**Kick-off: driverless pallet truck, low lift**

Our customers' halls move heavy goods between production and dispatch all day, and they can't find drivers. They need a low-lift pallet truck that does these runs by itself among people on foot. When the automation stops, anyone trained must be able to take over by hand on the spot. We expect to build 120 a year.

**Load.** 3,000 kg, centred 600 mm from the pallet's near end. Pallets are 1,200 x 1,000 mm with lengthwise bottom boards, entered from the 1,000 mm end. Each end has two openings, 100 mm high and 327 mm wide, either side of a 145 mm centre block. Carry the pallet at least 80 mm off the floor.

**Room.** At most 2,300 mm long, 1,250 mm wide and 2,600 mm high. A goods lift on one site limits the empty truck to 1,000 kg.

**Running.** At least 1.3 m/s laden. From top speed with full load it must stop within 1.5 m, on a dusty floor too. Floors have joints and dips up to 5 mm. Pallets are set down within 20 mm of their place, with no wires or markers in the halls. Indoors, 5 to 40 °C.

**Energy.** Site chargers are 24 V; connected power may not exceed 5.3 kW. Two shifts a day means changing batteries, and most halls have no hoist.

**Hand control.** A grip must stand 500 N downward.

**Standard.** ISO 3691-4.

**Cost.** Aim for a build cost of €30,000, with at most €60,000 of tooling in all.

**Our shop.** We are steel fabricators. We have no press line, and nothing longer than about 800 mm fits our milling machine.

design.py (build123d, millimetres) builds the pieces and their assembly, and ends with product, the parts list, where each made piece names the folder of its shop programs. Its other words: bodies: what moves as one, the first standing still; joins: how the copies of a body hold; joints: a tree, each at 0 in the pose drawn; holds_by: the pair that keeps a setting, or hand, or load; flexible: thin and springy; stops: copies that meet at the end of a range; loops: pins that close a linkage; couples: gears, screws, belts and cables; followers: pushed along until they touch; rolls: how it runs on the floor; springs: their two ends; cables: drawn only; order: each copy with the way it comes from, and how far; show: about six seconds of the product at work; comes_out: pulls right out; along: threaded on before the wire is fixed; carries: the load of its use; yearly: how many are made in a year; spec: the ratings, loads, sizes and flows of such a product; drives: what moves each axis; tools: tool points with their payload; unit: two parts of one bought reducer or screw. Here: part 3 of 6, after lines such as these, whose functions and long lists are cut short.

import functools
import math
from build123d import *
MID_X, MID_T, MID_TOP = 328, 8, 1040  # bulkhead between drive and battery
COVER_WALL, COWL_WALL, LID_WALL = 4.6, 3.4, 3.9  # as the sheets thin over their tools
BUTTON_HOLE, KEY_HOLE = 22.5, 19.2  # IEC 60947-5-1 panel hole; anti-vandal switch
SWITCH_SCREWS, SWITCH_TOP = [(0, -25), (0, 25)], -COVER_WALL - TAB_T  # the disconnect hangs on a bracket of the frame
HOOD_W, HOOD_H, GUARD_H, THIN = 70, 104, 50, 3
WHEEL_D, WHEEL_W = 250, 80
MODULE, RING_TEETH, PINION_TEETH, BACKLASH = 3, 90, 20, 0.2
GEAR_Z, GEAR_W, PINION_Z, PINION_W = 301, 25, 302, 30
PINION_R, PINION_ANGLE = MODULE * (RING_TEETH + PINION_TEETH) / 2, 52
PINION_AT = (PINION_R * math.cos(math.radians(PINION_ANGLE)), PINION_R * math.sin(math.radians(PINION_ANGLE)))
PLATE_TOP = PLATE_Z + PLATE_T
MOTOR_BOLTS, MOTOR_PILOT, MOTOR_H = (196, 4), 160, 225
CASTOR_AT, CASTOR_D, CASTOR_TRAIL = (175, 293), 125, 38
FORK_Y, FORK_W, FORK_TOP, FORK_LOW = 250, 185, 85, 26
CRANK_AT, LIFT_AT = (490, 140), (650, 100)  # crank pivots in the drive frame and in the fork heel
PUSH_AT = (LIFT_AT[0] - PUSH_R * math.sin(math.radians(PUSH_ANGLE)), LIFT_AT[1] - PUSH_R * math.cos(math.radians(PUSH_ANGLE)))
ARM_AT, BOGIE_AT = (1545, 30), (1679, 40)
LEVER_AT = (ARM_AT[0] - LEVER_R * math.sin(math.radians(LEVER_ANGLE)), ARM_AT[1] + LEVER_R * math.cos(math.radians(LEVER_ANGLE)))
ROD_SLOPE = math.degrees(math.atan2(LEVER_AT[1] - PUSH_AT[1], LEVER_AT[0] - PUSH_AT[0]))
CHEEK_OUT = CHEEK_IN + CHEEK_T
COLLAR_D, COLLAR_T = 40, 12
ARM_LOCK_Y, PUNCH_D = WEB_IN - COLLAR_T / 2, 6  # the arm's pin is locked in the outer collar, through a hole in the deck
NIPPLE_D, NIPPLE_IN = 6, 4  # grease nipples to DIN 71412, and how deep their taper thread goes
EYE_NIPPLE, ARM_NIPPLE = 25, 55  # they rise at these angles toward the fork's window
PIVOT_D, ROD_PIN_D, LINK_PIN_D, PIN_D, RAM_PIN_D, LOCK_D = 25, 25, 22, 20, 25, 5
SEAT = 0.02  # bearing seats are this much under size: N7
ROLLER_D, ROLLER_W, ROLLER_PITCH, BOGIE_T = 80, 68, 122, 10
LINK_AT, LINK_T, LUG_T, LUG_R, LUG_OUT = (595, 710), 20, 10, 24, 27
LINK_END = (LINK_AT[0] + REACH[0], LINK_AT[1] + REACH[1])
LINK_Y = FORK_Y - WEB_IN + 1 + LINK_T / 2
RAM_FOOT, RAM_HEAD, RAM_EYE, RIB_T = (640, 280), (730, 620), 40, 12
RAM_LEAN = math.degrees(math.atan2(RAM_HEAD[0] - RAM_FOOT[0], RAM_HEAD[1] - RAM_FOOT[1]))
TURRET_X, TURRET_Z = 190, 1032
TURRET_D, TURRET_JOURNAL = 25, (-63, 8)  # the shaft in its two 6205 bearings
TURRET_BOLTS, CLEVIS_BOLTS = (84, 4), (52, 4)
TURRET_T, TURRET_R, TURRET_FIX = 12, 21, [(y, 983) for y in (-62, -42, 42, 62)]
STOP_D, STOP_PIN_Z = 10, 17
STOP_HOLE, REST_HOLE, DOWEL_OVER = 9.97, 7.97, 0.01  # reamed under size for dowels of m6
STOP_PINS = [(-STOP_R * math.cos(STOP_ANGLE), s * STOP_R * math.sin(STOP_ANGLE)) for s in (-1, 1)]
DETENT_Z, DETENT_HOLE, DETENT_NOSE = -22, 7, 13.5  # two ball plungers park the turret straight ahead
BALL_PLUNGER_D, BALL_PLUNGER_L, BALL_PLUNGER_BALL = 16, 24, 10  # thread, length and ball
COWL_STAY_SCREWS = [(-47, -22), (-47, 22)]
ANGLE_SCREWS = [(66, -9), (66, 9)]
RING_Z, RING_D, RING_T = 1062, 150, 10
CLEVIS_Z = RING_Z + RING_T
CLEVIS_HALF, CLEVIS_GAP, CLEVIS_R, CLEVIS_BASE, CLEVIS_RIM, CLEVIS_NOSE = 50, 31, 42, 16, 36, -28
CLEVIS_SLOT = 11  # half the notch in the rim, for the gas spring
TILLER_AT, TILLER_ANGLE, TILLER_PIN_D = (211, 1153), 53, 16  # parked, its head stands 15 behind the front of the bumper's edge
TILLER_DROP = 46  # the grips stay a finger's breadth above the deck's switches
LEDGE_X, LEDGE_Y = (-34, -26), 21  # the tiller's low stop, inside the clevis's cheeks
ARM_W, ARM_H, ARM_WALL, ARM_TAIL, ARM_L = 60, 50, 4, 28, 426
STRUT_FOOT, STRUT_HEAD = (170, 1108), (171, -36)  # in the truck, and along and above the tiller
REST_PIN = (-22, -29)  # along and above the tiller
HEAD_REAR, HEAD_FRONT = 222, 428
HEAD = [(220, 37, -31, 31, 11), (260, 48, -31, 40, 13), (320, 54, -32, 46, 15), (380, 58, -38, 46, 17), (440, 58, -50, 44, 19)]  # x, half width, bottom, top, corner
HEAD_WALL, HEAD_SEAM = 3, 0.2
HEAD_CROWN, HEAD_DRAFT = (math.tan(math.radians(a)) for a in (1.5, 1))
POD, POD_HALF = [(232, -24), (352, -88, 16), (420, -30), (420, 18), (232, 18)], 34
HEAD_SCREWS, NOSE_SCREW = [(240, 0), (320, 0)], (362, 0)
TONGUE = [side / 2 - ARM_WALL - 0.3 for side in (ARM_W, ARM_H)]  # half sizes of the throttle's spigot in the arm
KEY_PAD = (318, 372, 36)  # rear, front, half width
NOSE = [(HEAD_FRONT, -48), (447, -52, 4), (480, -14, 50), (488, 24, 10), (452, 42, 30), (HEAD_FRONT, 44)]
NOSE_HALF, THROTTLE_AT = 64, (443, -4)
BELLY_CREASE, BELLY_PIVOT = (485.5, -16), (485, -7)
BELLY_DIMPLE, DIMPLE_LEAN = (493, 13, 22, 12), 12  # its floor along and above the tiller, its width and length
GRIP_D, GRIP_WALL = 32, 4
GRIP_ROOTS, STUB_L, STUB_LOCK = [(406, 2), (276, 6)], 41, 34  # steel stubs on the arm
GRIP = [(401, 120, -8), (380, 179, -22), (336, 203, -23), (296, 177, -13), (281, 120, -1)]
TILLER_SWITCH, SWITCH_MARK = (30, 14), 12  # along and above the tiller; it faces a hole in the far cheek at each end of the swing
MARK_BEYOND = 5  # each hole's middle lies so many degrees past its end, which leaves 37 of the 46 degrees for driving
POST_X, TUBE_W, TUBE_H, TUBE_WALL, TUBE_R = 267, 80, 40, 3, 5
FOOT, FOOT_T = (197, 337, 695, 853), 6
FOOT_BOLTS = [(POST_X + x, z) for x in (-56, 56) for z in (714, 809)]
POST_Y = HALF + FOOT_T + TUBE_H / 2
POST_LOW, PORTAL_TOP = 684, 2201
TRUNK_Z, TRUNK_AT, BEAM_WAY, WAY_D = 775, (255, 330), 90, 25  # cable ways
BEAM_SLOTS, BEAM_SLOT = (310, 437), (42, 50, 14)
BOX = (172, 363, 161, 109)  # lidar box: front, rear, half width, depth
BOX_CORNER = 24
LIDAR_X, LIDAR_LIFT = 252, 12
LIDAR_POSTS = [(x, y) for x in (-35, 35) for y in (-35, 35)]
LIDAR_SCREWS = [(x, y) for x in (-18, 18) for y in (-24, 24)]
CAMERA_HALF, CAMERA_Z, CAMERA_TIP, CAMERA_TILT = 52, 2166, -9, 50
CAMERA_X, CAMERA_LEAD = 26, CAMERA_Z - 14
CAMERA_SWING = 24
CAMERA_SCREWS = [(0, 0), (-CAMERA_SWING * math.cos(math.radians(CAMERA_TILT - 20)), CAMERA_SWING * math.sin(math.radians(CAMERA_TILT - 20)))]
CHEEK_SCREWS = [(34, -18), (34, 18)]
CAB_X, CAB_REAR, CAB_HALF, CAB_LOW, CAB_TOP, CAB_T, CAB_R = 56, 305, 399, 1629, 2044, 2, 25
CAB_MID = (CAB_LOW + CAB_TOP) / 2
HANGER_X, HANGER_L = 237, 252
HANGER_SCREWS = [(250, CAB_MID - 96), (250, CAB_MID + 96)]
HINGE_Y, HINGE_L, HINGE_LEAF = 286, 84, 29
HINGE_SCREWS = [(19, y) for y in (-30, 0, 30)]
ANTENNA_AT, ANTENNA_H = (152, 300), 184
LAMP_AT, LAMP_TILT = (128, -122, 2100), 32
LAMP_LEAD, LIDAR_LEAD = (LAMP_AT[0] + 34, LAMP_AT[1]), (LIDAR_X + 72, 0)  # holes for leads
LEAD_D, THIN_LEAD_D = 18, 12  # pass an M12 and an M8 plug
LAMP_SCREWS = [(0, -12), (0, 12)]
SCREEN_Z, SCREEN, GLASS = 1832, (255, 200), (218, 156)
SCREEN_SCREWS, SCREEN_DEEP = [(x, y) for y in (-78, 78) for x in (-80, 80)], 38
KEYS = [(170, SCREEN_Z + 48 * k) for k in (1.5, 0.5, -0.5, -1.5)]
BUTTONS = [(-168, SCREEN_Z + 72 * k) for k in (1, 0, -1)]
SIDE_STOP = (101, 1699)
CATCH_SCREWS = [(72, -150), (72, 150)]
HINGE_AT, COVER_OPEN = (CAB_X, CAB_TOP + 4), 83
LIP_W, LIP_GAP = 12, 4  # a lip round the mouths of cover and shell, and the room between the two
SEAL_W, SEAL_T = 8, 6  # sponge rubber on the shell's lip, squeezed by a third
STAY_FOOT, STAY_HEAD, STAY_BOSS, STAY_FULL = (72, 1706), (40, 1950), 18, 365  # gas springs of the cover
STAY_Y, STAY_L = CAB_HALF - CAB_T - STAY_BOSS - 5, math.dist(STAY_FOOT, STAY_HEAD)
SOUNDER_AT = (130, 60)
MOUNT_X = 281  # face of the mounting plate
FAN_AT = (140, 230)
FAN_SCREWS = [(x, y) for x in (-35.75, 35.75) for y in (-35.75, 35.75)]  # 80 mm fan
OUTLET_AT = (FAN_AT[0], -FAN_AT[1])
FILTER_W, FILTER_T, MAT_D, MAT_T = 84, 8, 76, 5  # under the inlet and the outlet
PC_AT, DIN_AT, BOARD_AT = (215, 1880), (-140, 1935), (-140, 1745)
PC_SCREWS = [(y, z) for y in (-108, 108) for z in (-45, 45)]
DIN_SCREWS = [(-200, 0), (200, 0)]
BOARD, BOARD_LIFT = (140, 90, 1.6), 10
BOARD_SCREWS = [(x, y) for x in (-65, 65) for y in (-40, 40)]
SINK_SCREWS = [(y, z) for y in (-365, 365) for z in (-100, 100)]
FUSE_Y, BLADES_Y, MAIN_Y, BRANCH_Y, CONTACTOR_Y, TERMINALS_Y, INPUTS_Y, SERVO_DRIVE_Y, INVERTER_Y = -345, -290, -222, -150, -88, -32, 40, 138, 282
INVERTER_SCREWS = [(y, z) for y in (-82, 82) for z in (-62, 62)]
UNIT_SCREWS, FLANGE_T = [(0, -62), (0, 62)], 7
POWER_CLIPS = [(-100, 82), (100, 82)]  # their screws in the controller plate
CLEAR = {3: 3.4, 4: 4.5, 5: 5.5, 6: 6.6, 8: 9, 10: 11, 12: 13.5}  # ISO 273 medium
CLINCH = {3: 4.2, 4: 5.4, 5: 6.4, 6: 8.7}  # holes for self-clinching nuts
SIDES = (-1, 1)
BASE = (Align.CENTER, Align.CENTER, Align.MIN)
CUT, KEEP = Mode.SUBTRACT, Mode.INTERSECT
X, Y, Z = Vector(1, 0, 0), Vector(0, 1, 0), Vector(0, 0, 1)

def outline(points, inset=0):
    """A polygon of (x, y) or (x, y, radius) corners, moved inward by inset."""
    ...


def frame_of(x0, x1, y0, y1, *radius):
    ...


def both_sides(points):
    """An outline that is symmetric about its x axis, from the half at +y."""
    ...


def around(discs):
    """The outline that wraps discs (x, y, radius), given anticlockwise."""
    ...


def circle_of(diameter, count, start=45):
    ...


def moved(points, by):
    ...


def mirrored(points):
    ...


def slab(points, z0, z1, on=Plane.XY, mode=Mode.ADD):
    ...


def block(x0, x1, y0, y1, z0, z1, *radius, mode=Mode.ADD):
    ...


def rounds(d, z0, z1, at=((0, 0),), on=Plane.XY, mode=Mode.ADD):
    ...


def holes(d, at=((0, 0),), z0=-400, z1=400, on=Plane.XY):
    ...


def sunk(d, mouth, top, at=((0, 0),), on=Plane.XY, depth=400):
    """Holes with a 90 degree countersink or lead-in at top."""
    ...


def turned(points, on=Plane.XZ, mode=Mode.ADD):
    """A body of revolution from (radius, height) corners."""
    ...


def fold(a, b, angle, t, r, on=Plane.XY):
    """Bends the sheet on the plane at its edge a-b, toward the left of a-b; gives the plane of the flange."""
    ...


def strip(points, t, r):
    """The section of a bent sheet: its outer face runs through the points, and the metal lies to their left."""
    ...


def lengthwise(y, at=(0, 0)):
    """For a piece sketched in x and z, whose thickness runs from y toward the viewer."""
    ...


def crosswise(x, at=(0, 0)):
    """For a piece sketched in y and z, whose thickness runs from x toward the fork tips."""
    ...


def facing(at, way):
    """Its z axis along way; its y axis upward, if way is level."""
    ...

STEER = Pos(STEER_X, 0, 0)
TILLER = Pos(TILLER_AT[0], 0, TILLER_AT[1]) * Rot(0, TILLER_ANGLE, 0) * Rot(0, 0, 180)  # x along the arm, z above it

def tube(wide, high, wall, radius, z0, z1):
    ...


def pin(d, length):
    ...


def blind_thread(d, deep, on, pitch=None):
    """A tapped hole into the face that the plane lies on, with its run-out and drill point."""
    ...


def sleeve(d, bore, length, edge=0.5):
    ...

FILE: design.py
def make_controller_plate():
    with BuildPart() as part:
        block(-380, 380, -115, 115, 0, 10, 8)
        holes(CLEAR[8], SINK_SCREWS)
        holes(6, POWER_CLIPS + moved(INVERTER_SCREWS, (INVERTER_Y, 0)) + [p for y in UNITS if y != INVERTER_Y for p in moved(UNIT_SCREWS, (y, 0))])
    return part.part


def flanged(wide, high, screws):
    block(-wide / 2, wide / 2, -high / 2, high / 2, 0, FLANGE_T, 5)
    holes(CLEAR[6], screws)


def make_inverter():
    with BuildPart() as part:
        flanged(180, 140, INVERTER_SCREWS)
        block(-72, 72, -66, 66, 6, 52, 8)
        rounds(16, 52, 70, [(x, -46) for x in (-36, 0, 36)] + [(x, 46) for x in (18, 54)])
        block(-58, -10, 20, 48, 52, 70, 3)
    return part.part


def make_servo_drive():
    with BuildPart() as part:
        flanged(100, 140, UNIT_SCREWS)
        block(-48, 48, -53, 53, 6, 42, 4)
        block(-40, 40, -46, -30, 42, 54)
        block(-40, 40, 30, 46, 42, 54)
    return part.part


def make_input_module():
    with BuildPart() as part:
        flanged(90, 140, UNIT_SCREWS)
        block(-44, 44, -53, 53, 6, 26, 4)
        rounds(14, 26, 36, [(x, y) for x in (-33, -11, 11, 33) for y in (-13, 13, 39)])  # M12 sockets
        rounds(10, 26, 36, [(x, -39) for x in (-33, -11, 11, 33)])  # M8 sockets
    return part.part


def make_stop_terminals():
    with BuildPart() as part:
        flanged(44, 140, UNIT_SCREWS)
        block(-21, 21, -53, 53, 6, 26, 3)
        for y in (-42, -21, 0, 21, 42):
            for s in SIDES:
                block(s * 11 - 7, s * 11 + 7, y - 7, y + 7, 26, 36, 1)  # keyed plugs
    return part.part


def contactor(wide, deep):
    with BuildPart() as part:
        flanged(wide - 10, 140, UNIT_SCREWS)
        rounds(wide - 8, -50, 10, [(0, deep / 2 + 3)], Plane.XZ.rotated((0, 0, 180)))
        block(-wide / 2, wide / 2, 10, 50, 6, deep, 4)
        rounds(14, deep, deep + 18, [(s * (wide / 2 - 14), 30) for s in SIDES])
    return part.part


def make_main_contactor():
    return contactor(76, 74)


def make_contactor():
    return contactor(60, 58)


def make_main_fuse():
    with BuildPart() as part:
        flanged(36, 140, UNIT_SCREWS)
        block(-16, 16, -50, 50, 6, 22, 3)
        block(-11, 11, -18, 18, 22, 34, 2)
        rounds(14, 22, 42, [(0, -32), (0, 32)])
    return part.part


def make_branch_fuses():
    """One stud feeds two strips."""
    with BuildPart() as part:
        flanged(56, 140, UNIT_SCREWS)
        block(-26, 26, -50, 50, 6, 22, 3)
        for s in SIDES:
            block(s * 14 - 9, s * 14 + 9, -18, 18, 22, 34, 2)
        rounds(14, 22, 42, [(0, 32), (-14, -32), (14, -32)])
    return part.part


def make_control_fuses():
    with BuildPart() as part:
        flanged(50, 140, UNIT_SCREWS)
        block(-23, 23, -53, 53, 6, 28, 3)
        rounds(10, 28, 38, [(s * 12, y) for s in SIDES for y in (-42, -21, 0, 21, 42)])
    return part.part


def make_disconnect():
    """Under its bracket; z = 0 is the top of the deck."""
    with BuildPart() as part:
        block(-20, 20, -34, 34, SWITCH_TOP - 60, SWITCH_TOP, 4)
        rounds(15, SWITCH_TOP, -COVER_WALL - 1)
        rounds(14, SWITCH_TOP - 78, SWITCH_TOP - 60, [(0, -18), (0, 18)])
        holes(8, z0=SWITCH_TOP - 12)
        holes(5, SWITCH_SCREWS, SWITCH_TOP - 12)
    return part.part


def make_disconnect_knob():
    """It unscrews with its stem, to let the cover slide off."""
    foot = -COVER_WALL - 1
    with BuildPart() as part:
        turned([(0, foot - 12), (4, foot - 12), (4, foot), (7.5, foot), (7.5, 9), (13.5, 9), (13.5, 32, 3), (29, 36, 4), (29, 62, 6), (0, 66)])
    return part.part


# ================================================================ turret and tiller
def make_turret_bracket():
    bend = MID_X - TURRET_X - TURRET_T - TURRET_R
    with BuildPart() as part:
        slab(both_sides([(-56, 50, 20), (30, 75, 40), (bend, 75)]), -TURRET_T, 0)
        leg = fold((bend, 75), (bend, -75), -90, TURRET_T, TURRET_R, Plane.XY.offset(-TURRET_T))
        slab([(0, 0), (150, 0), (150, 41, 6), (0, 41, 6)], 0, TURRET_T, leg)
        holes(STOP_D + 0.1, STOP_PINS)
        holes(66.4)
        holes(6, circle_of(*TURRET_BOLTS))
        holes(CLEAR[4], ANGLE_SCREWS)
        holes(5, COWL_STAY_SCREWS)
        holes(CLEAR[8], moved(TURRET_FIX, (0, -TURRET_Z)), on=Plane.YZ)
    return part.part


def make_turret_housing():
    seat = (52 - SEAT) / 2
    with BuildPart() as part:
        turned([(26.5, -47), (32, -47), (33, -46), (33, 0), (54, 0), (54, 8), (26.5, 8), (seat, 7.5), (seat, -7), (23, -7), (23, -32), (seat, -32), (seat, -46.5)])
        sunk(CLEAR[6], 13.5, 8, circle_of(*TURRET_BOLTS))
        holes(STOP_HOLE, STOP_PINS)
        holes(BALL_PLUNGER_D, [(0, DETENT_Z)], on=Plane.XZ)
    return part.part

def make_turret_shaft():
    top, r, (low, high) = RING_Z - TURRET_Z, TURRET_D / 2, TURRET_JOURNAL
    with BuildPart() as part:
        turned([(6, low), (r - 1, low), (r, low + 1), (r, high), (16, high), (16, 9), (35, 9), (35, top), (6, top)])
        holes(8, circle_of(*CLEVIS_BOLTS), 9)
        holes(STOP_HOLE, [(0, STOP_PIN_Z)], z1=0, on=Plane.YZ)
        holes(DETENT_HOLE, [(0, DETENT_Z)], on=Plane.XZ)
    return part.part


def make_detent_body():
    """z = 0 is its nose."""
    r = BALL_PLUNGER_D / 2
    with BuildPart() as part:
        turned([(0, -BALL_PLUNGER_L), (r - 1, -BALL_PLUNGER_L), (r, 1 - BALL_PLUNGER_L), (r, -1), (r - 1, 0), (0, 0)])
        holes(BALL_PLUNGER_BALL + 0.1, z0=-15)
        block(-r, r, -1.25, 1.25, -BALL_PLUNGER_L, 3 - BALL_PLUNGER_L, mode=CUT)
    return part.part


def make_detent_ball():
    with BuildPart() as part:
        Sphere(BALL_PLUNGER_BALL / 2)
    return part.part


def make_magnet_collar():
    with BuildPart() as part:
        turned([(12.5, 0), (25, 0), (25, 12), (16, 12), (16, 14), (12.5, 14)])
        holes(5, [(0, 6)], z1=0, on=Plane.YZ)
    return part.part


def make_angle_sensor():
    with BuildPart() as part:
        slab([(26.5, -62), (74, -62), (74, -TURRET_T), (58, -TURRET_T), (58, -50), (26.5, -50)], -15, 15, Plane.XZ)
        holes(4, ANGLE_SCREWS, -TURRET_T - 12)
    return part.part


def make_turret_ring():
    with BuildPart() as part:
        rounds(RING_D, 0, RING_T)
        holes(14)
        holes(CLEAR[8], circle_of(*CLEVIS_BOLTS))
    return part.part


def in_clevis(point):
    return point[0] - TURRET_X, point[1] - CLEVIS_Z


def on_tiller(point, y=0):
    return (TILLER * Pos(point[0], y, point[1])).position


REST_AT = (on_tiller(REST_PIN).X, on_tiller(REST_PIN).Z)


def clevis_casting():
    x, z = in_clevis(TILLER_AT)
    with BuildPart() as part:
        slab(around([(x, z, CLEVIS_R), (x - 46, 10, 30), (x + 12, 10, 30)]), -60, 60, Plane.XZ)
        block(-90, x, -60, 60, 0, CLEVIS_RIM)
        slab(around([(CLEVIS_NOSE, 0, CLEVIS_HALF), (200, 0, CLEVIS_HALF)]), 0, 200, mode=KEEP)
        slab(both_sides([(CLEVIS_NOSE - 40, CLEVIS_GAP, 26), (100, CLEVIS_GAP)]), CLEVIS_BASE, 200, mode=CUT)
        block(-90, -50, -CLEVIS_SLOT, CLEVIS_SLOT, CLEVIS_BASE, 200, mode=CUT)
        foot, rise = in_clevis(STRUT_FOOT), math.radians(TILLER_ANGLE - TILLER_DROP)
        ledge = [(at, z + (x - at) * math.tan(rise) - ARM_H / 2 / math.cos(rise)) for at in LEDGE_X]
        for s in SIDES:
            slab([(LEDGE_X[1], 10), *ledge[::-1], (LEDGE_X[0] - 8, 10)], *sorted((s * LEDGE_Y, s * (CLEVIS_GAP + 4))), Plane.XZ)
            slab([(foot[0] - 9, 10), (foot[0] + 9, 10), (foot[0] + 9, foot[1] + 8, 7), (foot[0] - 9, foot[1] + 8, 7)], *sorted((s * 3.5, s * 10)), Plane.XZ)
        floor = part.faces().filter_by(Plane.XY).filter_by_position(Axis.Z, CLEVIS_BASE, CLEVIS_BASE)
        fillet([e for e in floor.edges() if part.part.is_inside(e @ 0.5 + Z)], 1.5)
    return part.part


def make_clevis():
    with BuildPart() as part:
        add(clevis_casting())
        holes(12, z1=CLEVIS_BASE)
        holes(CLEAR[8], circle_of(*CLEVIS_BOLTS), z1=CLEVIS_BASE)
        for d, at in ((TILLER_PIN_D, TILLER_AT), (REST_HOLE, REST_AT), (6, STRUT_FOOT)):
            holes(d, [in_clevis(at)], on=Plane.XZ)
        for drop in (-MARK_BEYOND, TILLER_DROP + MARK_BEYOND):
            mark = (TILLER * Rot(0, drop, 0) * Pos(TILLER_SWITCH[0], 0, TILLER_SWITCH[1])).position
            holes(SWITCH_MARK, [in_clevis((mark.X, mark.Z))], z1=0, on=Plane.XZ)
    return part.part


def make_clevis_cap():
    with BuildPart() as part:
        rounds(2 * CLEVIS_R - 2, 0, 2)
        holes(CLEAR[6])
    return part.part


def make_tiller_pin():
    with BuildPart() as part:
        pin(TILLER_PIN_D, 2 * CLEVIS_HALF)
        blind_thread(6, 14, Plane.XY.offset(2 * CLEVIS_HALF))
        blind_thread(6, 14, Plane.YX)
    return part.part


def make_tiller_arm():
    """Along z; x is the tiller's width, and y lies above it."""
    with BuildPart() as part:
        tube(ARM_W, ARM_H, ARM_WALL, 6, -ARM_TAIL, ARM_L)
        holes(25, on=Plane.YZ)
        holes(22, [(0, 34)], z0=0, on=Plane.XZ)  # for the cable
        holes(4, [at[::-1] for at in HEAD_SCREWS], on=Plane.YZ)
        holes(CLEAR[4], [NOSE_SCREW[::-1]], on=Plane.YZ)
        holes(8, [TILLER_SWITCH[::-1]], z1=0, on=Plane.YZ)
    return part.part


def make_grip_stub():
    r = GRIP_D / 2 - GRIP_WALL - 0.15
    with BuildPart() as part:
        turned([(8.5, 0), (r, 0), (r, STUB_L - 1), (r - 1, STUB_L), (8.5, STUB_L)])
        holes(LOCK_D, [(0, STUB_LOCK)], on=Plane.XZ)
    return part.part


def make_tiller_boss():
    return sleeve(24.8, TILLER_PIN_D + 2, 2 * CLEVIS_GAP - 1)


def make_strut_lug():
    with BuildPart() as part:
        slab([(-12, -ARM_H / 2), (-8, STRUT_HEAD[1] - 8, 6), (8, STRUT_HEAD[1] - 8, 6), (12, -ARM_H / 2)], 0, 4)
        holes(6, [(0, STRUT_HEAD[1])])
    return part.part


STRUT_TOP = on_tiller(STRUT_HEAD)
STRUT_L = math.dist(STRUT_FOOT, (STRUT_TOP.X, STRUT_TOP.Z))
STRUT = Pos(STRUT_FOOT[0], 0, STRUT_FOOT[1]) * Rot(0, math.degrees(math.atan2(STRUT_TOP.X - STRUT_FOOT[0], STRUT_TOP.Z - STRUT_FOOT[1])), 0)


def strut_eye(z):
    rounds(13, -3, 3, [(0, z)], Plane.XZ)
    holes(6.1, [(0, z)], on=Plane.XZ)


def make_strut_rod():
    with BuildPart() as part:
        rounds(5.9, 5, STRUT_L - 82)
        strut_eye(0)
    return part.part


def make_strut_tube():
    with BuildPart() as part:
        turned([(3, STRUT_L - 104), (7.5, STRUT_L - 104), (7.5, STRUT_L - 16), (2.9, STRUT_L - 14), (2.9, STRUT_L - 5), (0, STRUT_L - 5), (0, STRUT_L - 19), (3, STRUT_L - 19)])
        strut_eye(STRUT_L)
    return part.part


def across_head(points, y0, y1):
    """A slab along the pull of the head's mould, sketched along and above the tiller."""
    slab(points, -y1, -y0, Plane.XZ)


def head_end(x, s):
    return Plane((x, 0, 0), Z, (s, HEAD_DRAFT, 0))


@functools.cache
def head_body(inset):
    """One half of the head as a solid, run on beyond its parting line and its front."""
    seats = [(10, at) for at in (*HEAD_SCREWS, NOSE_SCREW)] + [(GRIP_D + 0.6, at) for at in GRIP_ROOTS]
    with BuildPart() as part:
        loft([Plane.YZ.offset(x) * outline([(-10, low - 10 * HEAD_CROWN), (half, low + half * HEAD_CROWN, r), (half, high - half * HEAD_CROWN, r), (-10, high + 10 * HEAD_CROWN)], inset)
              for x, half, low, high, r in HEAD])
        loft([Plane.XZ.offset(-y) * outline(POD, inset + y * HEAD_CROWN) for y in (-4, POD_HALF - inset)])
        split(bisect_by=head_end(HEAD_REAR + inset, -1), keep=Keep.BOTTOM)
        for d, (x, z) in seats:
            floor = ARM_W / 2 + HEAD_WALL - inset
            turned([(0, floor), (d / 2 + inset, floor), (d / 2 + inset + 40 * HEAD_DRAFT, floor + 40), (0, floor + 40)], Plane.XY.move(Pos(x, 0, z)), CUT)
    return part.part


def key_window(inset=0):
    x0, x1, half = KEY_PAD
    return outline([(x0, 0), (x0 + 1, -half, 6), (x1 - 1, -half, 6), (x1, 0), (x1 - 1, half, 6), (x0 + 1, half, 6)], inset)


@functools.cache
def head_core():
    """The room in one shell, with the ways for the arm, the keys, the screws and the grips' stubs."""
    half, high = ARM_W / 2 + 0.5, ARM_H / 2 + 0.5
    with BuildPart() as part:
        add(head_body(HEAD_WALL))
        slab([(-4, -high - 0.7), (half, -high, 6), (half, high, 6), (-4, high + 0.7)], HEAD_REAR - 30, HEAD_REAR + HEAD_WALL + 2, Plane.YZ)
        slab(key_window(), 36, 70)
        for d, at in ((6, [*HEAD_SCREWS, NOSE_SCREW]), (GRIP_D - 2, GRIP_ROOTS)):
            rounds(d, -ARM_W / 2 - HEAD_WALL, 1 - ARM_W / 2, at, Plane.XZ)
    return part.part


def make_near_shell():
    with BuildPart() as part:
        add(head_body(0))
        split(bisect_by=head_end(HEAD_FRONT, 1), keep=Keep.BOTTOM)
        split(bisect_by=Plane.ZX.offset(HEAD_SEAM))
        add(head_core(), mode=CUT)
    return part.part


def make_far_shell():
    with BuildPart() as part:
        add(mirror(make_near_shell(), Plane.XZ, mode=Mode.PRIVATE))
    return part.part


def grip(s):
    ends, tops = ([Vector(x, s * (ARM_W / 2 + out), z) for x, z in GRIP_ROOTS] for out in (HEAD_WALL, STUB_L))
    way = [tops[0], *(Vector(x, s * y, z) for x, y, z in GRIP), tops[1]]
    with BuildPart() as part:
        with BuildLine() as path:
            Line(ends[0], way[0])
            Spline(*way, tangents=(Y * s, Y * -s))
            Line(way[-1], ends[1])
        with BuildSketch(Plane(ends[0], X, Y * s)):
            Circle(GRIP_D / 2)
            Circle(GRIP_D / 2 - GRIP_WALL, mode=CUT)
        sweep(path=path.wire())
        holes(LOCK_D, [(x, s * (ARM_W / 2 + STUB_LOCK)) for x, _ in GRIP_ROOTS])
    return part.part


def make_near_grip():
    return grip(1)


def make_far_grip():
    return grip(-1)


def make_key_pad():
    x0, x1, half = KEY_PAD
    with BuildPart() as part:
        slab(key_window(0.05), 40, 47)
        for s in SIDES:
            across_head([(x0 + 3, 47), (x1 - 3, 47), (x1 - 3, 54, 3), ((x0 + x1) / 2, 49, 30), (x0 + 3, 54, 3)], *sorted((s * 12, s * (half - 4))))
        block(x0 + 14, x1 - 14, -8, 8, 47, 51, 4)  # horn
    return part.part


def make_throttle_unit():
    with BuildPart() as part:
        slab(NOSE, -NOSE_HALF, NOSE_HALF, Plane.XZ)
        slab(frame_of(-NOSE_HALF, NOSE_HALF, -53, 45, 16), HEAD_FRONT, 500, Plane.YZ, KEEP)
        slab(both_sides([(HEAD_FRONT, NOSE_HALF + 1), (456, NOSE_HALF + 1, 20), (490, 36)]), -60, 60, mode=KEEP)
        slab(frame_of(-TONGUE[0], TONGUE[0], -TONGUE[1], TONGUE[1], 4), NOSE_SCREW[0] - 12, HEAD_FRONT, Plane.YZ)
        for s in SIDES:
            holes(4, [NOSE_SCREW], *sorted((s * 15, s * TONGUE[0])), Plane.XZ)
    return part.part


def make_belly_button():
    with BuildPart() as part:
        slab([(440, -56), (450, -59, 4), (488, -17, 55), (498, 30, 10), (466, 42), (452, 0)], -38, 38, Plane.XZ)
        slab(frame_of(-38, 38, -60, 43, 7), 430, 510, Plane.YZ, KEEP)
        slab(NOSE, -40, 40, Plane.XZ, CUT)
        holes(2, [BELLY_CREASE], -30, 30, Plane.XZ)
        x, z, wide, long = BELLY_DIMPLE
        slab(frame_of(-wide / 2, wide / 2, -long / 2, long / 2, 5), 0, 5, Plane(Pos(x, 0, z) * Rot(0, DIMPLE_LEAN, 0) * crosswise(0)), CUT)
        for s in SIDES:
            holes(5, [BELLY_PIVOT], *sorted((s * 37, s * 39)), Plane.XZ)
    return part.part


def make_butterfly():
    with BuildPart() as part:
        slab(around([(0, -34, 9), (2, 0, 17), (0, 34, 9), (-2, 0, 17)]), 0, 8)
        for s in SIDES:
            slab(around([(0, s * 14, 9), (0, s * 35, 7)]), 8, 24)
    return part.part


# ================================================================ portal
def make_post():
    """Along z in the truck's heights; its inner wall is at +y."""
    with BuildPart() as part:
        tube(TUBE_W, TUBE_H, TUBE_WALL, TUBE_R, POST_LOW, PORTAL_TOP + 1)
        split(bisect_by=Plane((0, 0, PORTAL_TOP - TUBE_H / 2), X, (0, 1, 1)), keep=Keep.BOTTOM)
        holes(WAY_D, [(0, TRUNK_Z), (0, CAB_LOW - TUBE_H / 2)], -TUBE_H, 0, Plane.XZ)
    return part.part


def make_crossbeam():
    """Along z across the truck; its top is at +y."""
    long, wide, radius = BEAM_SLOT
    with BuildPart() as part:
        tube(TUBE_W, TUBE_H, TUBE_WALL, TUBE_R, -POST_Y - TUBE_H, POST_Y + TUBE_H)
        for s in SIDES:
            split(bisect_by=Plane((0, 0, s * POST_Y), X, (0, -1, s)), keep=Keep.BOTTOM)
            for y in BEAM_SLOTS:
                slab(frame_of(-long / 2, long / 2, s * y - wide / 2, s * y + wide / 2, radius), -TUBE_H, 1 - TUBE_H / 2 + TUBE_WALL, Plane.XZ, CUT)
        holes(WAY_D, [(0, -BEAM_WAY)], 0, TUBE_H, Plane.XZ)
        holes(10, moved(LIDAR_POSTS[2:], (LIDAR_X - POST_X, 0)), -TUBE_H, 0, Plane.XZ)
    return part.part


def make_cabinet_rail():
    with BuildPart() as part:
        tube(TUBE_W, TUBE_H, TUBE_WALL, TUBE_R, -POST_Y + TUBE_H / 2, POST_Y - TUBE_H / 2)
        holes(WAY_D, [(TRUNK_AT[0] - POST_X, s * TRUNK_AT[1]) for s in SIDES], -TUBE_H, 0, Plane.XZ)
    return part.part


def make_post_foot():
    with BuildPart() as part:
        block(*FOOT, 0, FOOT_T, 6)
        holes(CLEAR[10], FOOT_BOLTS)
        holes(WAY_D + 3, [(POST_X, TRUNK_Z)])
    return part.part


def make_post_cap():
    with BuildPart() as part:
        block(-TUBE_W / 2, TUBE_W / 2, -TUBE_H / 2, TUBE_H / 2, 0, THIN, TUBE_R)
        holes(6)  # drain
    return part.part


def make_cabinet_hanger():
    with BuildPart() as part:
        slab([(HANGER_X, -HANGER_L / 2, 5), (292, -HANGER_L / 2), (292, HANGER_L / 2), (HANGER_X, HANGER_L / 2, 5)], 0, THIN)
        leg = fold((292, HANGER_L / 2), (292, -HANGER_L / 2), 90, THIN, THIN)
        slab(frame_of(0, HANGER_L, 0, POST_Y - TUBE_H / 2 - CAB_HALF - 2 * THIN), 0, THIN, leg)
        holes(CLINCH[6], moved(HANGER_SCREWS, (0, -CAB_MID)))
    return part.part


def make_lidar_box():
    """Top, front and back; z = 0 is the top of the crossbeam."""
    front, rear, half, deep = BOX
    drop = deep - THIN
    with BuildPart() as part:
        block(front + 2 * THIN, rear - 2 * THIN, -half, half, 0, THIN)
        for a, b in (((front + 2 * THIN, -half), (front + 2 * THIN, half)), ((rear - 2 * THIN, half), (rear - 2 * THIN, -half))):
            wall = fold(a, b, -90, THIN, THIN)
            slab([(0, 0), (2 * half, 0), (2 * half, drop - BOX_CORNER, 6), (2 * half - BOX_CORNER, drop, 6), (BOX_CORNER, drop, 6), (0, drop - BOX_CORNER, 6)], 0, THIN, wall)
        holes(CLINCH[4], moved(LIDAR_POSTS, (LIDAR_X, 0)))
        holes(LEAD_D, [LIDAR_LEAD])
        holes(CLINCH[5], moved(mirrored(CHEEK_SCREWS), (0, CAMERA_Z - PORTAL_TOP)), front, front + THIN, Plane.YZ)
        holes(LEAD_D, [(0, CAMERA_LEAD - PORTAL_TOP)], front, front + THIN, Plane.YZ)
    return part.part


def make_lidar_trough():
    front, rear, half, deep = BOX
    section = [(-half, -4), (-half, BOX_CORNER - deep), (BOX_CORNER - half, -deep), (half - BOX_CORNER, -deep), (half, BOX_CORNER - deep), (half, -4)]
    with BuildPart() as part:
        slab(strip(section, THIN, THIN), front + THIN, rear - THIN, Plane.YZ)
        slab(frame_of(POST_X - TUBE_W / 2 - 0.5, POST_X + TUBE_W / 2 + 0.5, -TUBE_H - 0.5, 10, 2), -200, 200, Plane.XZ, CUT)
        block(front + 40, rear - 40, -70, 70, -deep, -deep + THIN, 12, mode=CUT)  # for the plugs
    return part.part


def make_lidar_plate():
    with BuildPart() as part:
        block(-40, 40, -40, 40, 0, THIN, 5)
        holes(CLEAR[4], LIDAR_POSTS)
        holes(CLEAR[3], LIDAR_SCREWS)
    return part.part


def make_lidar():
    with BuildPart() as part:
        loft([Plane.XY.offset(z) * outline(frame_of(-half, half, -half, half, 10)) for z, half in ((0, 32.5), (40, 29))])
        for k in range(-3, 4):
            for s in SIDES:
                block(6 * k - 1.2, 6 * k + 1.2, *sorted((s * 25, s * 40)), 8, 40, mode=CUT)  # fins
        turned([(0, 40), (24, 40), (24, 46), (21, 50), (0, 50)])
        rounds(13, 28, 44, [(0, 16)], Plane.YZ)  # M12 socket
        holes(3, LIDAR_SCREWS, z1=7)
    return part.part


def make_lidar_dome():
    with BuildPart() as part:
        turned([(0, 50), (20.5, 50), (19.5, 78, 18.5), (0, 78)])
    return part.part


def make_camera_cheek():
    """Sketched in x and z about the camera's height, with its foot folded toward +z."""
    root = BOX[0] - 2 * THIN
    with BuildPart() as part:
        slab([(CAMERA_TIP, -30, 10), (root, -30), (root, 30), (CAMERA_TIP, 30, 10)], 0, THIN)
        foot = fold((root, 30), (root, -30), 90, THIN, THIN)
        slab([(0, 0), (60, 0), (60, 22, 3), (0, 22, 3)], 0, THIN, foot)
        holes(CLEAR[5], [(z, CAMERA_HALF - y) for y, z in CHEEK_SCREWS], on=Plane.YZ)
        holes(CLEAR[4], [(CAMERA_X, 0)])
        with BuildSketch():
            SlotArc(Edge.make_circle(CAMERA_SWING, start_angle=135, end_angle=225).moved(Pos(CAMERA_X, 0)), CLEAR[4])
        extrude(amount=THIN, mode=CUT)
    return part.part


def make_camera():
    with BuildPart() as part:
        block(-50, -10, -41, 41, -24, 2, 3)
        holes(12, [(y, -11) for y in (-26, 0, 26)], -50, -48.5, Plane.YZ)
    return part.part


def make_camera_back():
    inside = CAMERA_HALF - THIN
    with BuildPart() as part:
        block(-10, 20, -41, 41, -24, 2, 3)
        for y in (-20, 0, 20):
            block(-8, 18, y - 2, y + 2, 2, 10)
        for s in SIDES:
            slab([(-28, -6, 3), (14, -14, 3), (14, 20, 3), (-28, 20, 3)], *sorted((s * 41, s * inside)), Plane.XZ)
            holes(4, CAMERA_SCREWS, *sorted((s * 41, s * inside)), Plane.XZ)
    return part.part


# ================================================================ cabinet
def make_cabinet_shell():
    half, floor = CAB_HALF - CAB_T, Plane.XY.offset(CAB_LOW)
    roof = Plane.XY.offset(CAB_TOP - CAB_T)
    with BuildPart() as part:
        slab(strip([(CAB_X + 1, CAB_LOW), (CAB_REAR, CAB_LOW), (CAB_REAR, CAB_TOP), (CAB_X + 1, CAB_TOP)], CAB_T, CAB_T), -half, half, Plane.XZ)
        holes(CLINCH[4], [(CAB_X + x, s * HINGE_Y + y) for x, y in HINGE_SCREWS for s in SIDES], 0, CAB_T, roof)
        holes(10.2, [(ANTENNA_AT[0], s * ANTENNA_AT[1]) for s in SIDES], 0, CAB_T, roof)
        holes(CLINCH[4], moved(LAMP_SCREWS, LAMP_AT), 0, CAB_T, roof)
        holes(THIN_LEAD_D, [LAMP_LEAD], 0, CAB_T, roof)
        holes(WAY_D - 1, [(TRUNK_AT[0], s * TRUNK_AT[1]) for s in SIDES], 0, CAB_T, floor)
        holes(CLINCH[5], CATCH_SCREWS, 0, CAB_T, floor)
        holes(BUTTON_HOLE, [SOUNDER_AT], 0, CAB_T, floor)
        holes(CLEAR[4], moved(FAN_SCREWS, FAN_AT), 0, CAB_T, floor)
        holes(CLINCH[4], moved(FAN_SCREWS, OUTLET_AT), 0, CAB_T, floor)
        for k in range(-3, 4):
            for s in SIDES:
                block(FAN_AT[0] - 28, FAN_AT[0] + 28, s * FAN_AT[1] + 9 * k - 2.5, s * FAN_AT[1] + 9 * k + 2.5, CAB_LOW, CAB_LOW + CAB_T, 2, mode=CUT)  # vents
    return part.part


def make_cabinet_side():
    with BuildPart() as part:
        slab([(CAB_X + 1, CAB_LOW), (CAB_REAR, CAB_LOW, 4), (CAB_REAR, CAB_TOP, 4), (CAB_X + 1, CAB_TOP)], 0, CAB_T)
        holes(BUTTON_HOLE, [SIDE_STOP])
        holes(CLEAR[6], HANGER_SCREWS)
    return part.part


def mouth_frame(inset, wide, thick):
    """A flat frame inside the cabinet's mouth, sketched across the truck about the cabinet's middle."""
    half, high = CAB_HALF - CAB_T - inset, (CAB_TOP - CAB_LOW) / 2 - CAB_T - inset
    with BuildPart() as part:
        block(-half, half, -high, high, 0, thick)
        block(wide - half, half - wide, wide - high, high - wide, 0, thick, 4, mode=CUT)
    return part.part


def make_cabinet_lip():
    """Seam welded into the cover and into the shell. Drips that enter the joint run round the seal, and out below."""
    return mouth_frame(0, LIP_W, CAB_T)


def make_cabinet_seal():
    return mouth_frame((LIP_W - SEAL_W) / 2, SEAL_W, SEAL_T)


def make_filter_grille():
    """z = 0 lies on the cabinet's floor."""
    with BuildPart() as part:
        block(-FILTER_W / 2, FILTER_W / 2, -FILTER_W / 2, FILTER_W / 2, 0, FILTER_T, 5)
        holes(MAT_D, z1=MAT_T)
        for k in range(-3, 4):
            reach = math.sqrt((MAT_D / 2 - 1) ** 2 - (10 * abs(k) + 4) ** 2)
            block(-reach, reach, 10 * k - 4, 10 * k + 4, MAT_T, FILTER_T, mode=CUT)
        holes(CLEAR[4], FAN_SCREWS)
    return part.part


def make_filter_mat():
    with BuildPart() as part:
        rounds(MAT_D, 0, MAT_T)
    return part.part


def make_mounting_plate():
    back = CAB_REAR - CAB_T
    with BuildPart() as part:
        slab(strip([(back, CAB_TOP - 24), (MOUNT_X, CAB_TOP - 24), (MOUNT_X, CAB_LOW + 44), (back, CAB_LOW + 44)], CAB_T, CAB_T), -370, 370, Plane.XZ)
        holes(CLINCH[4], moved(PC_SCREWS, PC_AT) + moved(DIN_SCREWS, DIN_AT), on=Plane.YZ)
        holes(CLINCH[3], moved(BOARD_SCREWS, BOARD_AT), on=Plane.YZ)
    return part.part


def make_cover_catch():
    with BuildPart() as part:
        block(CAB_X - 26, CATCH_SCREWS[0][0] + 10, -170, 170, 0, THIN, 4)
        holes(CLEAR[6], CATCH_SCREWS)
    return part.part


def make_stay_boss():
    with BuildPart() as part:
        turned([(2.5, 0), (7, 0), (7, STAY_BOSS - 0.5), (6.5, STAY_BOSS), (2.5, STAY_BOSS)])
    return part.part


def make_stay_rod():
    piston = STAY_FULL - 184
    with BuildPart() as part:
        turned([(0, 5), (2.95, 5), (2.95, piston), (5.9, piston), (5.9, piston + 8), (0, piston + 8)])
        strut_eye(0)
    return part.part


def make_stay_tube():
    mouth, floor = STAY_L - 190, STAY_L - 19
    with BuildPart() as part:
        turned([(3, mouth), (7.5, mouth), (7.5, floor + 3), (2.9, floor + 5), (2.9, STAY_L - 5), (0, STAY_L - 5), (0, floor), (6, floor), (6, mouth + 6), (3, mouth + 6)])
        strut_eye(STAY_L)
    return part.part


def make_cabinet_front():
    with BuildPart() as part:
        slab(strip([(CAB_X - 1, CAB_HALF), (0, CAB_HALF), (0, -CAB_HALF), (CAB_X - 1, -CAB_HALF)], CAB_T, CAB_R - CAB_T), CAB_LOW + CAB_T, CAB_TOP - CAB_T)
        slab(frame_of(10 - SCREEN[0] / 2, SCREEN[0] / 2 - 10, SCREEN_Z + 10 - SCREEN[1] / 2, SCREEN_Z - 10 + SCREEN[1] / 2, 2), 0, CAB_T, Plane.YZ, CUT)
        holes(KEY_HOLE, KEYS, on=Plane.YZ)
        holes(BUTTON_HOLE, BUTTONS, on=Plane.YZ)
    return part.part


def front_cap(nuts=()):
    with BuildPart() as part:
        slab(both_sides([(0, CAB_HALF, CAB_R), (CAB_X - 1, CAB_HALF)]), 0, CAB_T)
        for at in nuts:
            holes(CLINCH[4], [at])
    return part.part


def make_front_top():
    return front_cap([(CAB_X - x, s * HINGE_Y + y) for x, y in HINGE_SCREWS for s in SIDES])


def make_front_bottom():
    return front_cap()


def hinge_leaf(knuckles):
    step = HINGE_L / 5
    with BuildPart() as part:
        block(4.2, HINGE_LEAF, -HINGE_L / 2, HINGE_L / 2, 0, 2, 1.5)
        for k in knuckles:
            y0, y1 = step * (k - 2.5) + 0.1, step * (k - 1.5) - 0.1
            rounds(8, y0, y1, [(0, HINGE_AT[1] - CAB_TOP)], Plane.XZ)
            block(0, 7, y0, y1, 0, 2)
        holes(CLEAR[4], HINGE_SCREWS)
    return part.part


def make_fixed_leaf():
    return hinge_leaf((0, 2, 4))


def make_cover_leaf():
    return hinge_leaf((1, 3))


def make_screen():
    """z = 0 is the panel's front."""
    with BuildPart() as part:
        block(-SCREEN[0] / 2, SCREEN[0] / 2, -SCREEN[1] / 2, SCREEN[1] / 2, 0, 6, 4)
        chamfer(part.faces().sort_by(Axis.Z)[-1].edges(), 1.5)
        block(10.2 - SCREEN[0] / 2, SCREEN[0] / 2 - 10.2, 10.2 - SCREEN[1] / 2, SCREEN[1] / 2 - 10.2, -SCREEN_DEEP, 0, 2)
        holes(4, SCREEN_SCREWS, z1=10 - SCREEN_DEEP)
        block(-GLASS[0] / 2, GLASS[0] / 2, -GLASS[1] / 2, GLASS[1] / 2, 1, 6, mode=CUT)
    return part.part


def make_screen_clamp():
    """z = 0 is the back of the screen."""
    with BuildPart() as part:
        slab(strip([(-7, -2), (18, -2), (18, SCREEN_DEEP - CAB_T)], 2, 1), -8, 8, Plane.YZ)
        holes(CLEAR[4])
    return part.part


def make_screen_gasket():
    with BuildPart() as part:
        block(-GLASS[0] / 2, GLASS[0] / 2, -GLASS[1] / 2, GLASS[1] / 2, 1, 5)
        block(11 - GLASS[0] / 2, GLASS[0] / 2 - 11, 11 - GLASS[1] / 2, GLASS[1] / 2 - 11, 2, 5, mode=CUT)
    return part.part


def make_screen_glass():
    with BuildPart() as part:
        block(12.2 - GLASS[0] / 2, GLASS[0] / 2 - 12.2, 12.2 - GLASS[1] / 2, GLASS[1] / 2 - 12.2, 2, 5)
    return part.part


def panel_body(d, collar, high, deep):
    """A switch for one panel hole: collar in front of z = 0, threaded barrel and contacts behind."""
    turned([(0, -deep), (d / 2 - 2, -deep), (d / 2 - 2, -18), (d / 2, -18), (d / 2, 0), (collar / 2, 0), (collar / 2, high - 1), (collar / 2 - 1, high), (0, high)])
    for s in SIDES:
        block(s * 4 - 0.4, s * 4 + 0.4, -2, 2, -deep - 6, -deep)


def make_button_body():
    with BuildPart() as part:
        panel_body(22, 32, 10, 40)
    return part.part


def make_stop_head():
    with BuildPart() as part:
        turned([(0, 10), (12, 10), (12, 16), (21, 19, 2), (20, 34, 5), (0, 36)])
    return part.part


def make_selector_knob():
    with BuildPart() as part:
        rounds(26, 10, 15)
        block(-5, 5, -13, 13, 15, 28, 3)
    return part.part


def make_reset_cap():
    with BuildPart() as part:
        turned([(0, 10), (14, 10), (14, 22, 3), (0, 22)])
    return part.part


def make_panel_key():
    with BuildPart() as part:
        panel_body(19, 30, 3, 30)
        turned([(5, 3), (10.5, 3), (10.5, 1), (5, 1)], mode=CUT)
    return part.part


def make_key_ring():
    with BuildPart() as part:
        turned([(5, 3), (10.5, 3), (10.5, 1), (5, 1)])
    return part.part


def make_key_switch():
    with BuildPart() as part:
        panel_body(22, 28, 16, 36)
        rounds(14, 16, 20)
        slab([(-5, 20), (5, 20), (12, 32, 4), (12, 52, 6), (-12, 52, 6), (-12, 32, 4)], -2.5, 2.5, Plane.XZ.rotated((0, 0, -45)))
    return part.part


def make_charge_gauge():
    with BuildPart() as part:
        panel_body(22, 28, 3, 30)
        block(-14, 14, -14, 14, 0, 16, 4)
        block(-10, 10, -10, 10, 14.5, 16, 1, mode=CUT)
    return part.part


def make_antenna_base():
    with BuildPart() as part:
        turned([(0, -14), (5, -14), (5, 0), (7.5, 0), (7.5, 12), (0, 12)])
    return part.part


def make_antenna():
    with BuildPart() as part:
        turned([(0, 12), (5, 12), (6.5, 50), (6.5, 62), (4, ANTENNA_H, 3), (0, ANTENNA_H)])
    return part.part


def make_lamp_bracket():
    high = LAMP_AT[2] - CAB_TOP
    with BuildPart() as part:
        block(-16, 16, -25, 25, 0, CAB_T)
        for a, b in (((-16, 25), (16, 25)), ((16, -25), (-16, -25))):
            ear = fold(a, b, 90, CAB_T, CAB_T)
            slab([(0, 0), (32, 0), (25, high + 5, 6), (7, high + 5, 6)], 0, CAB_T, ear)
        holes(CLEAR[4], LAMP_SCREWS, z1=CAB_T)
        holes(CLEAR[5], [(0, high)], on=Plane.XZ)
    return part.part


def make_lamp():
    with BuildPart() as part:
        slab(frame_of(-27, 27, -22, 34, 10), -36, 10, Plane.YZ)
        chamfer(part.faces().sort_by(Axis.X)[-1].edges(), 4)
        for s in SIDES:
            holes(5, z0=min(s * 17, s * 27), z1=max(s * 17, s * 27), on=Plane.XZ)
    return part.part


def make_lamp_lens():
    with BuildPart() as part:
        slab(frame_of(-24, 24, -19, 31, 14), -38, -36, Plane.YZ)
    return part.part


def make_computer():
    with BuildPart() as part:
        block(-116, 116, -60, 60, 0, 2, 4)
        block(-98, 98, -68, 68, 2, 50, 3)
        for k in range(-6, 7):
            block(14 * k - 2, 14 * k + 2, -64, 64, 50, 64)
        for x in (-60, -30, 0, 30, 60):
            block(x - 8, x + 8, -72, -68, 18, 32)
        holes(CLEAR[4], PC_SCREWS)
    return part.part


def make_din_rail():
    """Top-hat rail TH 35 x 7.5 to IEC 60715."""
    with BuildPart() as part:
        slab([(-17.5, 7.5), (-12.5, 7.5), (-12.5, 1), (12.5, 1), (12.5, 7.5), (17.5, 7.5), (17.5, 6.5), (13.5, 6.5), (13.5, 0), (-13.5, 0), (-13.5, 6.5), (-17.5, 6.5)], -215, 215, Plane.YZ)
        holes(CLEAR[4], DIN_SCREWS)
    return part.part


def rail_module(wide, high, deep):
    with BuildPart() as part:
        slab([(-high / 2, 3), (high / 2, 3), (high / 2, deep - 22), (high / 2 - 16, deep - 22), (high / 2 - 16, deep), (16 - high / 2, deep), (16 - high / 2, deep - 22),
              (-high / 2, deep - 22)], -wide / 2, wide / 2, Plane.YZ)
        block(-wide, wide, -17.6, 17.6, 6.4, 7.5, mode=CUT)
        block(-wide, wide, -16, 16, 0, 7, mode=CUT)
        for k in range(int(wide // 15)):
            x = 15 * (k + 0.5 - wide // 15 / 2)
            for s in SIDES:
                block(x - 5, x + 5, *sorted((s * (high / 2 - 3), s * (high / 2 - 13))), deep - 22, deep - 12)  # plugs
    return part.part

def make_fan():
    with BuildPart() as part:
        block(-40, 40, -40, 40, 0, 25, 4)
        holes(76)
        rounds(32, 0, 23)
        with PolarLocations(26, 7):
            Box(26, 2, 20, align=BASE)
        holes(4, FAN_SCREWS)
    return part.part


def make_relay_board():
    with BuildPart() as part:
        block(-BOARD[0] / 2, BOARD[0] / 2, -BOARD[1] / 2, BOARD[1] / 2, 0, BOARD[2])
        holes(3.2, BOARD_SCREWS)
    return part.part


# ================================================================ standard parts
def hexagon(flats, z0, z1, mode=Mode.ADD):
    slab(circle_of(flats / math.cos(math.radians(30)), 6, 0), z0, z1, mode=mode)


def shank(d, length, top=0):
    lead = min(0.12 * d, 0.6)
    return [(0, -length), (d / 2 - lead, -length), (d / 2, lead - length), (d / 2, top)]


@functools.cache
def cap_screw(d, length):
    head, key = {3: (5.5, 2.5), 4: (7, 3), 5: (8.5, 4), 6: (10, 5), 8: (13, 6), 10: (16, 8), 12: (18, 10)}[d]
    with BuildPart() as part:
        turned([*shank(d, length), (head / 2, 0), (head / 2, 0.9 * d), (head / 2 - 0.1 * d, d), (0, d)])
        hexagon(key, 0.45 * d, d, CUT)
    return part.part


@functools.cache
def button_screw(d, length):
    head, key = {4: (7.6, 2.5), 5: (9.5, 3), 6: (10.5, 4)}[d]
    with BuildPart() as part:
        turned([*shank(d, length), (head / 2, 0), (head / 2, 0.1 * d), (0.42 * head, 0.33 * d), (0.25 * head, 0.55 * d), (0, 0.55 * d)])
        hexagon(key, 0.2 * d, d, CUT)
    return part.part


@functools.cache
def sunk_screw(d, length):
    with BuildPart() as part:
        turned([*shank(d, length, -0.62 * d), (1.12 * d, 0), (0, 0)])
        hexagon({5: 3, 6: 4, 12: 8}[d], -0.44 * d, 0, CUT)
    return part.part


def set_screw(d, length):
    with BuildPart() as part:
        turned([*shank(d, length), (0, 0)])
        hexagon(d / 2, -0.6 * d, 0, CUT)
    return part.part


@functools.cache
def nut(d, flats, high):
    with BuildPart() as part:
        hexagon(flats, 0, high)
        holes(d)
    return part.part


@functools.cache
def ring(bore, d, high):
    with BuildPart() as part:
        rounds(d, 0, high)
        holes(bore)
    return part.part


@functools.cache
def bush(bore, d, length):
    with BuildPart() as part:
        turned([(bore / 2, 0), (d / 2 - 0.3, 0), (d / 2, 0.8), (d / 2, length - 0.8), (d / 2 - 0.3, length), (bore / 2, length)])
    return part.part


@functools.cache
def dowel(d, length):
    with BuildPart() as part:
        turned([(0, 0), (d / 2 - 0.4, 0), (d / 2, 1), (d / 2, length - 1), (d / 2 - 0.4, length), (0, length)])
    return part.part


@functools.cache
def spring_pin(length):
    with BuildPart() as part:
        add(bush(3, LOCK_D, length).moved(Pos(0, 0, -length / 2)))
    return part.part


@functools.cache
def clinch_nut(d):
    body, high = {3: (6.3, 1.5), 4: (7.9, 2), 5: (8.7, 2), 6: (11, 4)}[d]
    with BuildPart() as part:
        turned([(d / 2, -0.9), (CLINCH[d] / 2, -0.9), (CLINCH[d] / 2, 0), (body / 2, 0), (body / 2, high), (d / 2, high)])
    return part.part


def shoulder_screw():
    """ISO 7379; z = 0 is the foot of the shoulder."""
    with BuildPart() as part:
        turned([*shank(5, 9.5), (3, 0), (3, 10), (5, 10), (5, 14.5), (0, 14.5)])
        hexagon(3, 12, 15, CUT)
    return part.part


def make_grease_nipple():
    """DIN 71412 A; z = 0 is the mouth of its hole."""
    r, seat = NIPPLE_D / 2, 5.5 - NIPPLE_IN
    with BuildPart() as part:
        turned([*shank(NIPPLE_D, NIPPLE_IN, seat + 3), (2.4, seat + 5), (2.4, seat + 6), (r + 0.25, seat + 8), (2.2, seat + 10), (0, seat + 10)])
        hexagon(7, seat, seat + 3)
    return part.part


def cable_bush(d, bore, length):
    with BuildPart() as part:
        turned([(bore / 2, -length), (d / 2 - 0.4, -length), (d / 2, 1 - length), (d / 2, 0), (d / 2 + 2, 0), (d / 2 + 2, 1.5, 0.8), (bore / 2, 1.5, 0.8)])
    return part.part


def standoff(d, flats, high):
    with BuildPart() as part:
        hexagon(flats, 0, high)
        rounds(d, -6, 0)
        holes(d, z0=high - 7)
    return part.part


def p_clip(d, wide, screw):
    """Its loop lies along y, at clip_loop(d) from the screw."""
    x, z = clip_loop(d)
    with BuildPart() as part:
        block(-7, x + 2, -wide / 2, wide / 2, 0, 1)
        rounds(d + 2, -wide / 2, wide / 2, [(x, z)], Plane.XZ)
        holes(d, [(x, z)], on=Plane.XZ)
        holes(CLEAR[screw])
    return part.part


def clip_loop(d):
    return d / 2 + 14, d / 2 + 1


# ================================================================ assembly
def copies(piece, places):
    return [place * piece for place in places]


def outward(x, y, z):
    """On both sides of the truck, with z pointing away from its middle."""
    return [facing((x, s * y, z), (0, s, 0)) for s in SIDES]


def inward(x, y, z):
    return [facing((x, s * y, z), (0, -s, 0)) for s in SIDES]


def upright(x, y, z):
    return [Pos(x, s * y, z) for s in SIDES]


def in_forks(at, offsets):
    return [lengthwise(s * FORK_Y + y, at) for s in SIDES for y in offsets]


def on_arm(*points):
    """On the near side of the tiller's arm, then on the far side, with z pointing outward."""
    return [TILLER * facing((x, -s * ARM_W / 2, z), Y * -s) for s in SIDES for x, z in points]


def each(places, *inner):
    return [place * step for place in places for step in inner]


UP, DOWN = Pos(0, 0, 0), Rot(180, 0, 0)
QUARTER = Rot(0, 0, 90)
LINK_IN = LINK_Y - LINK_T / 2 - 1 - LUG_T  # inner face of the inner lugs
LINK_OUT = 2 * LINK_Y - LINK_IN
FRAME_LUGS = [lengthwise(y, LINK_AT) for y in (LUG_T - LINK_OUT, -LINK_IN, LINK_IN + LUG_T, LINK_OUT)]
CARRIAGE_LUGS = [lengthwise(y, LINK_END) * Rot(0, 0, 180) for y in (LUG_T - LINK_OUT, LINK_OUT)]
RIB_OUT = RAM_EYE / 2 + 1 + RIB_T
AXLES = [(BOGIE_AT[0] + s * ROLLER_PITCH / 2, BOGIE_AT[1]) for s in SIDES]
BOGIE_OUT = ROLLER_W / 2 + 1 + BOGIE_T
CASTOR_AXLE = (CASTOR_AT[0] - CASTOR_TRAIL, CASTOR_D / 2)
MOTOR = STEER * Pos(0, 0, PLATE_TOP)
BRAKE = MOTOR * Pos(0, 0, MOTOR_H)
SLEW = STEER * Pos(0, 0, GEAR_Z + GEAR_W)
SERVO = MOTOR * Pos(*PINION_AT) * Rot(0, 0, PINION_ANGLE)
PINION = STEER * Pos(*PINION_AT, PINION_Z) * Rot(0, 0, PINION_ANGLE + 180 / PINION_TEETH)
WHEEL = STEER * lengthwise(0, (0, WHEEL_D / 2))
RAM = Pos(RAM_FOOT[0], 0, RAM_FOOT[1]) * Rot(0, RAM_LEAN, 0)
RODS = each(in_forks(PUSH_AT, [0]), Rot(0, 0, ROD_SLOPE))
STUDS = each(RODS, Rot(0, 90, 0))
HEEL_COLLARS = inward(LIFT_AT[0], FORK_Y - FORK_W / 2 - COLLAR_T / 2, LIFT_AT[1])
ROD_COLLARS = inward(PUSH_AT[0], FORK_Y - CHEEK_OUT - COLLAR_T / 2, PUSH_AT[1])
RAM_COLLARS = [lengthwise(-RIB_OUT - COLLAR_T / 2, at) for at in (RAM_FOOT, RAM_HEAD)]
ARM_COLLARS = outward(ARM_AT[0], FORK_Y + ARM_LOCK_Y, ARM_AT[1]) + inward(ARM_AT[0], FORK_Y - ARM_LOCK_Y, ARM_AT[1])
HEEL_BOSSES, ARM_BOSSES, EYES = (each(in_forks(at, [0]), Rot(0, 0, angle)) for at, angle in ((LIFT_AT, 180), (ARM_AT, ARM_NIPPLE), (LEVER_AT, EYE_NIPPLE)))
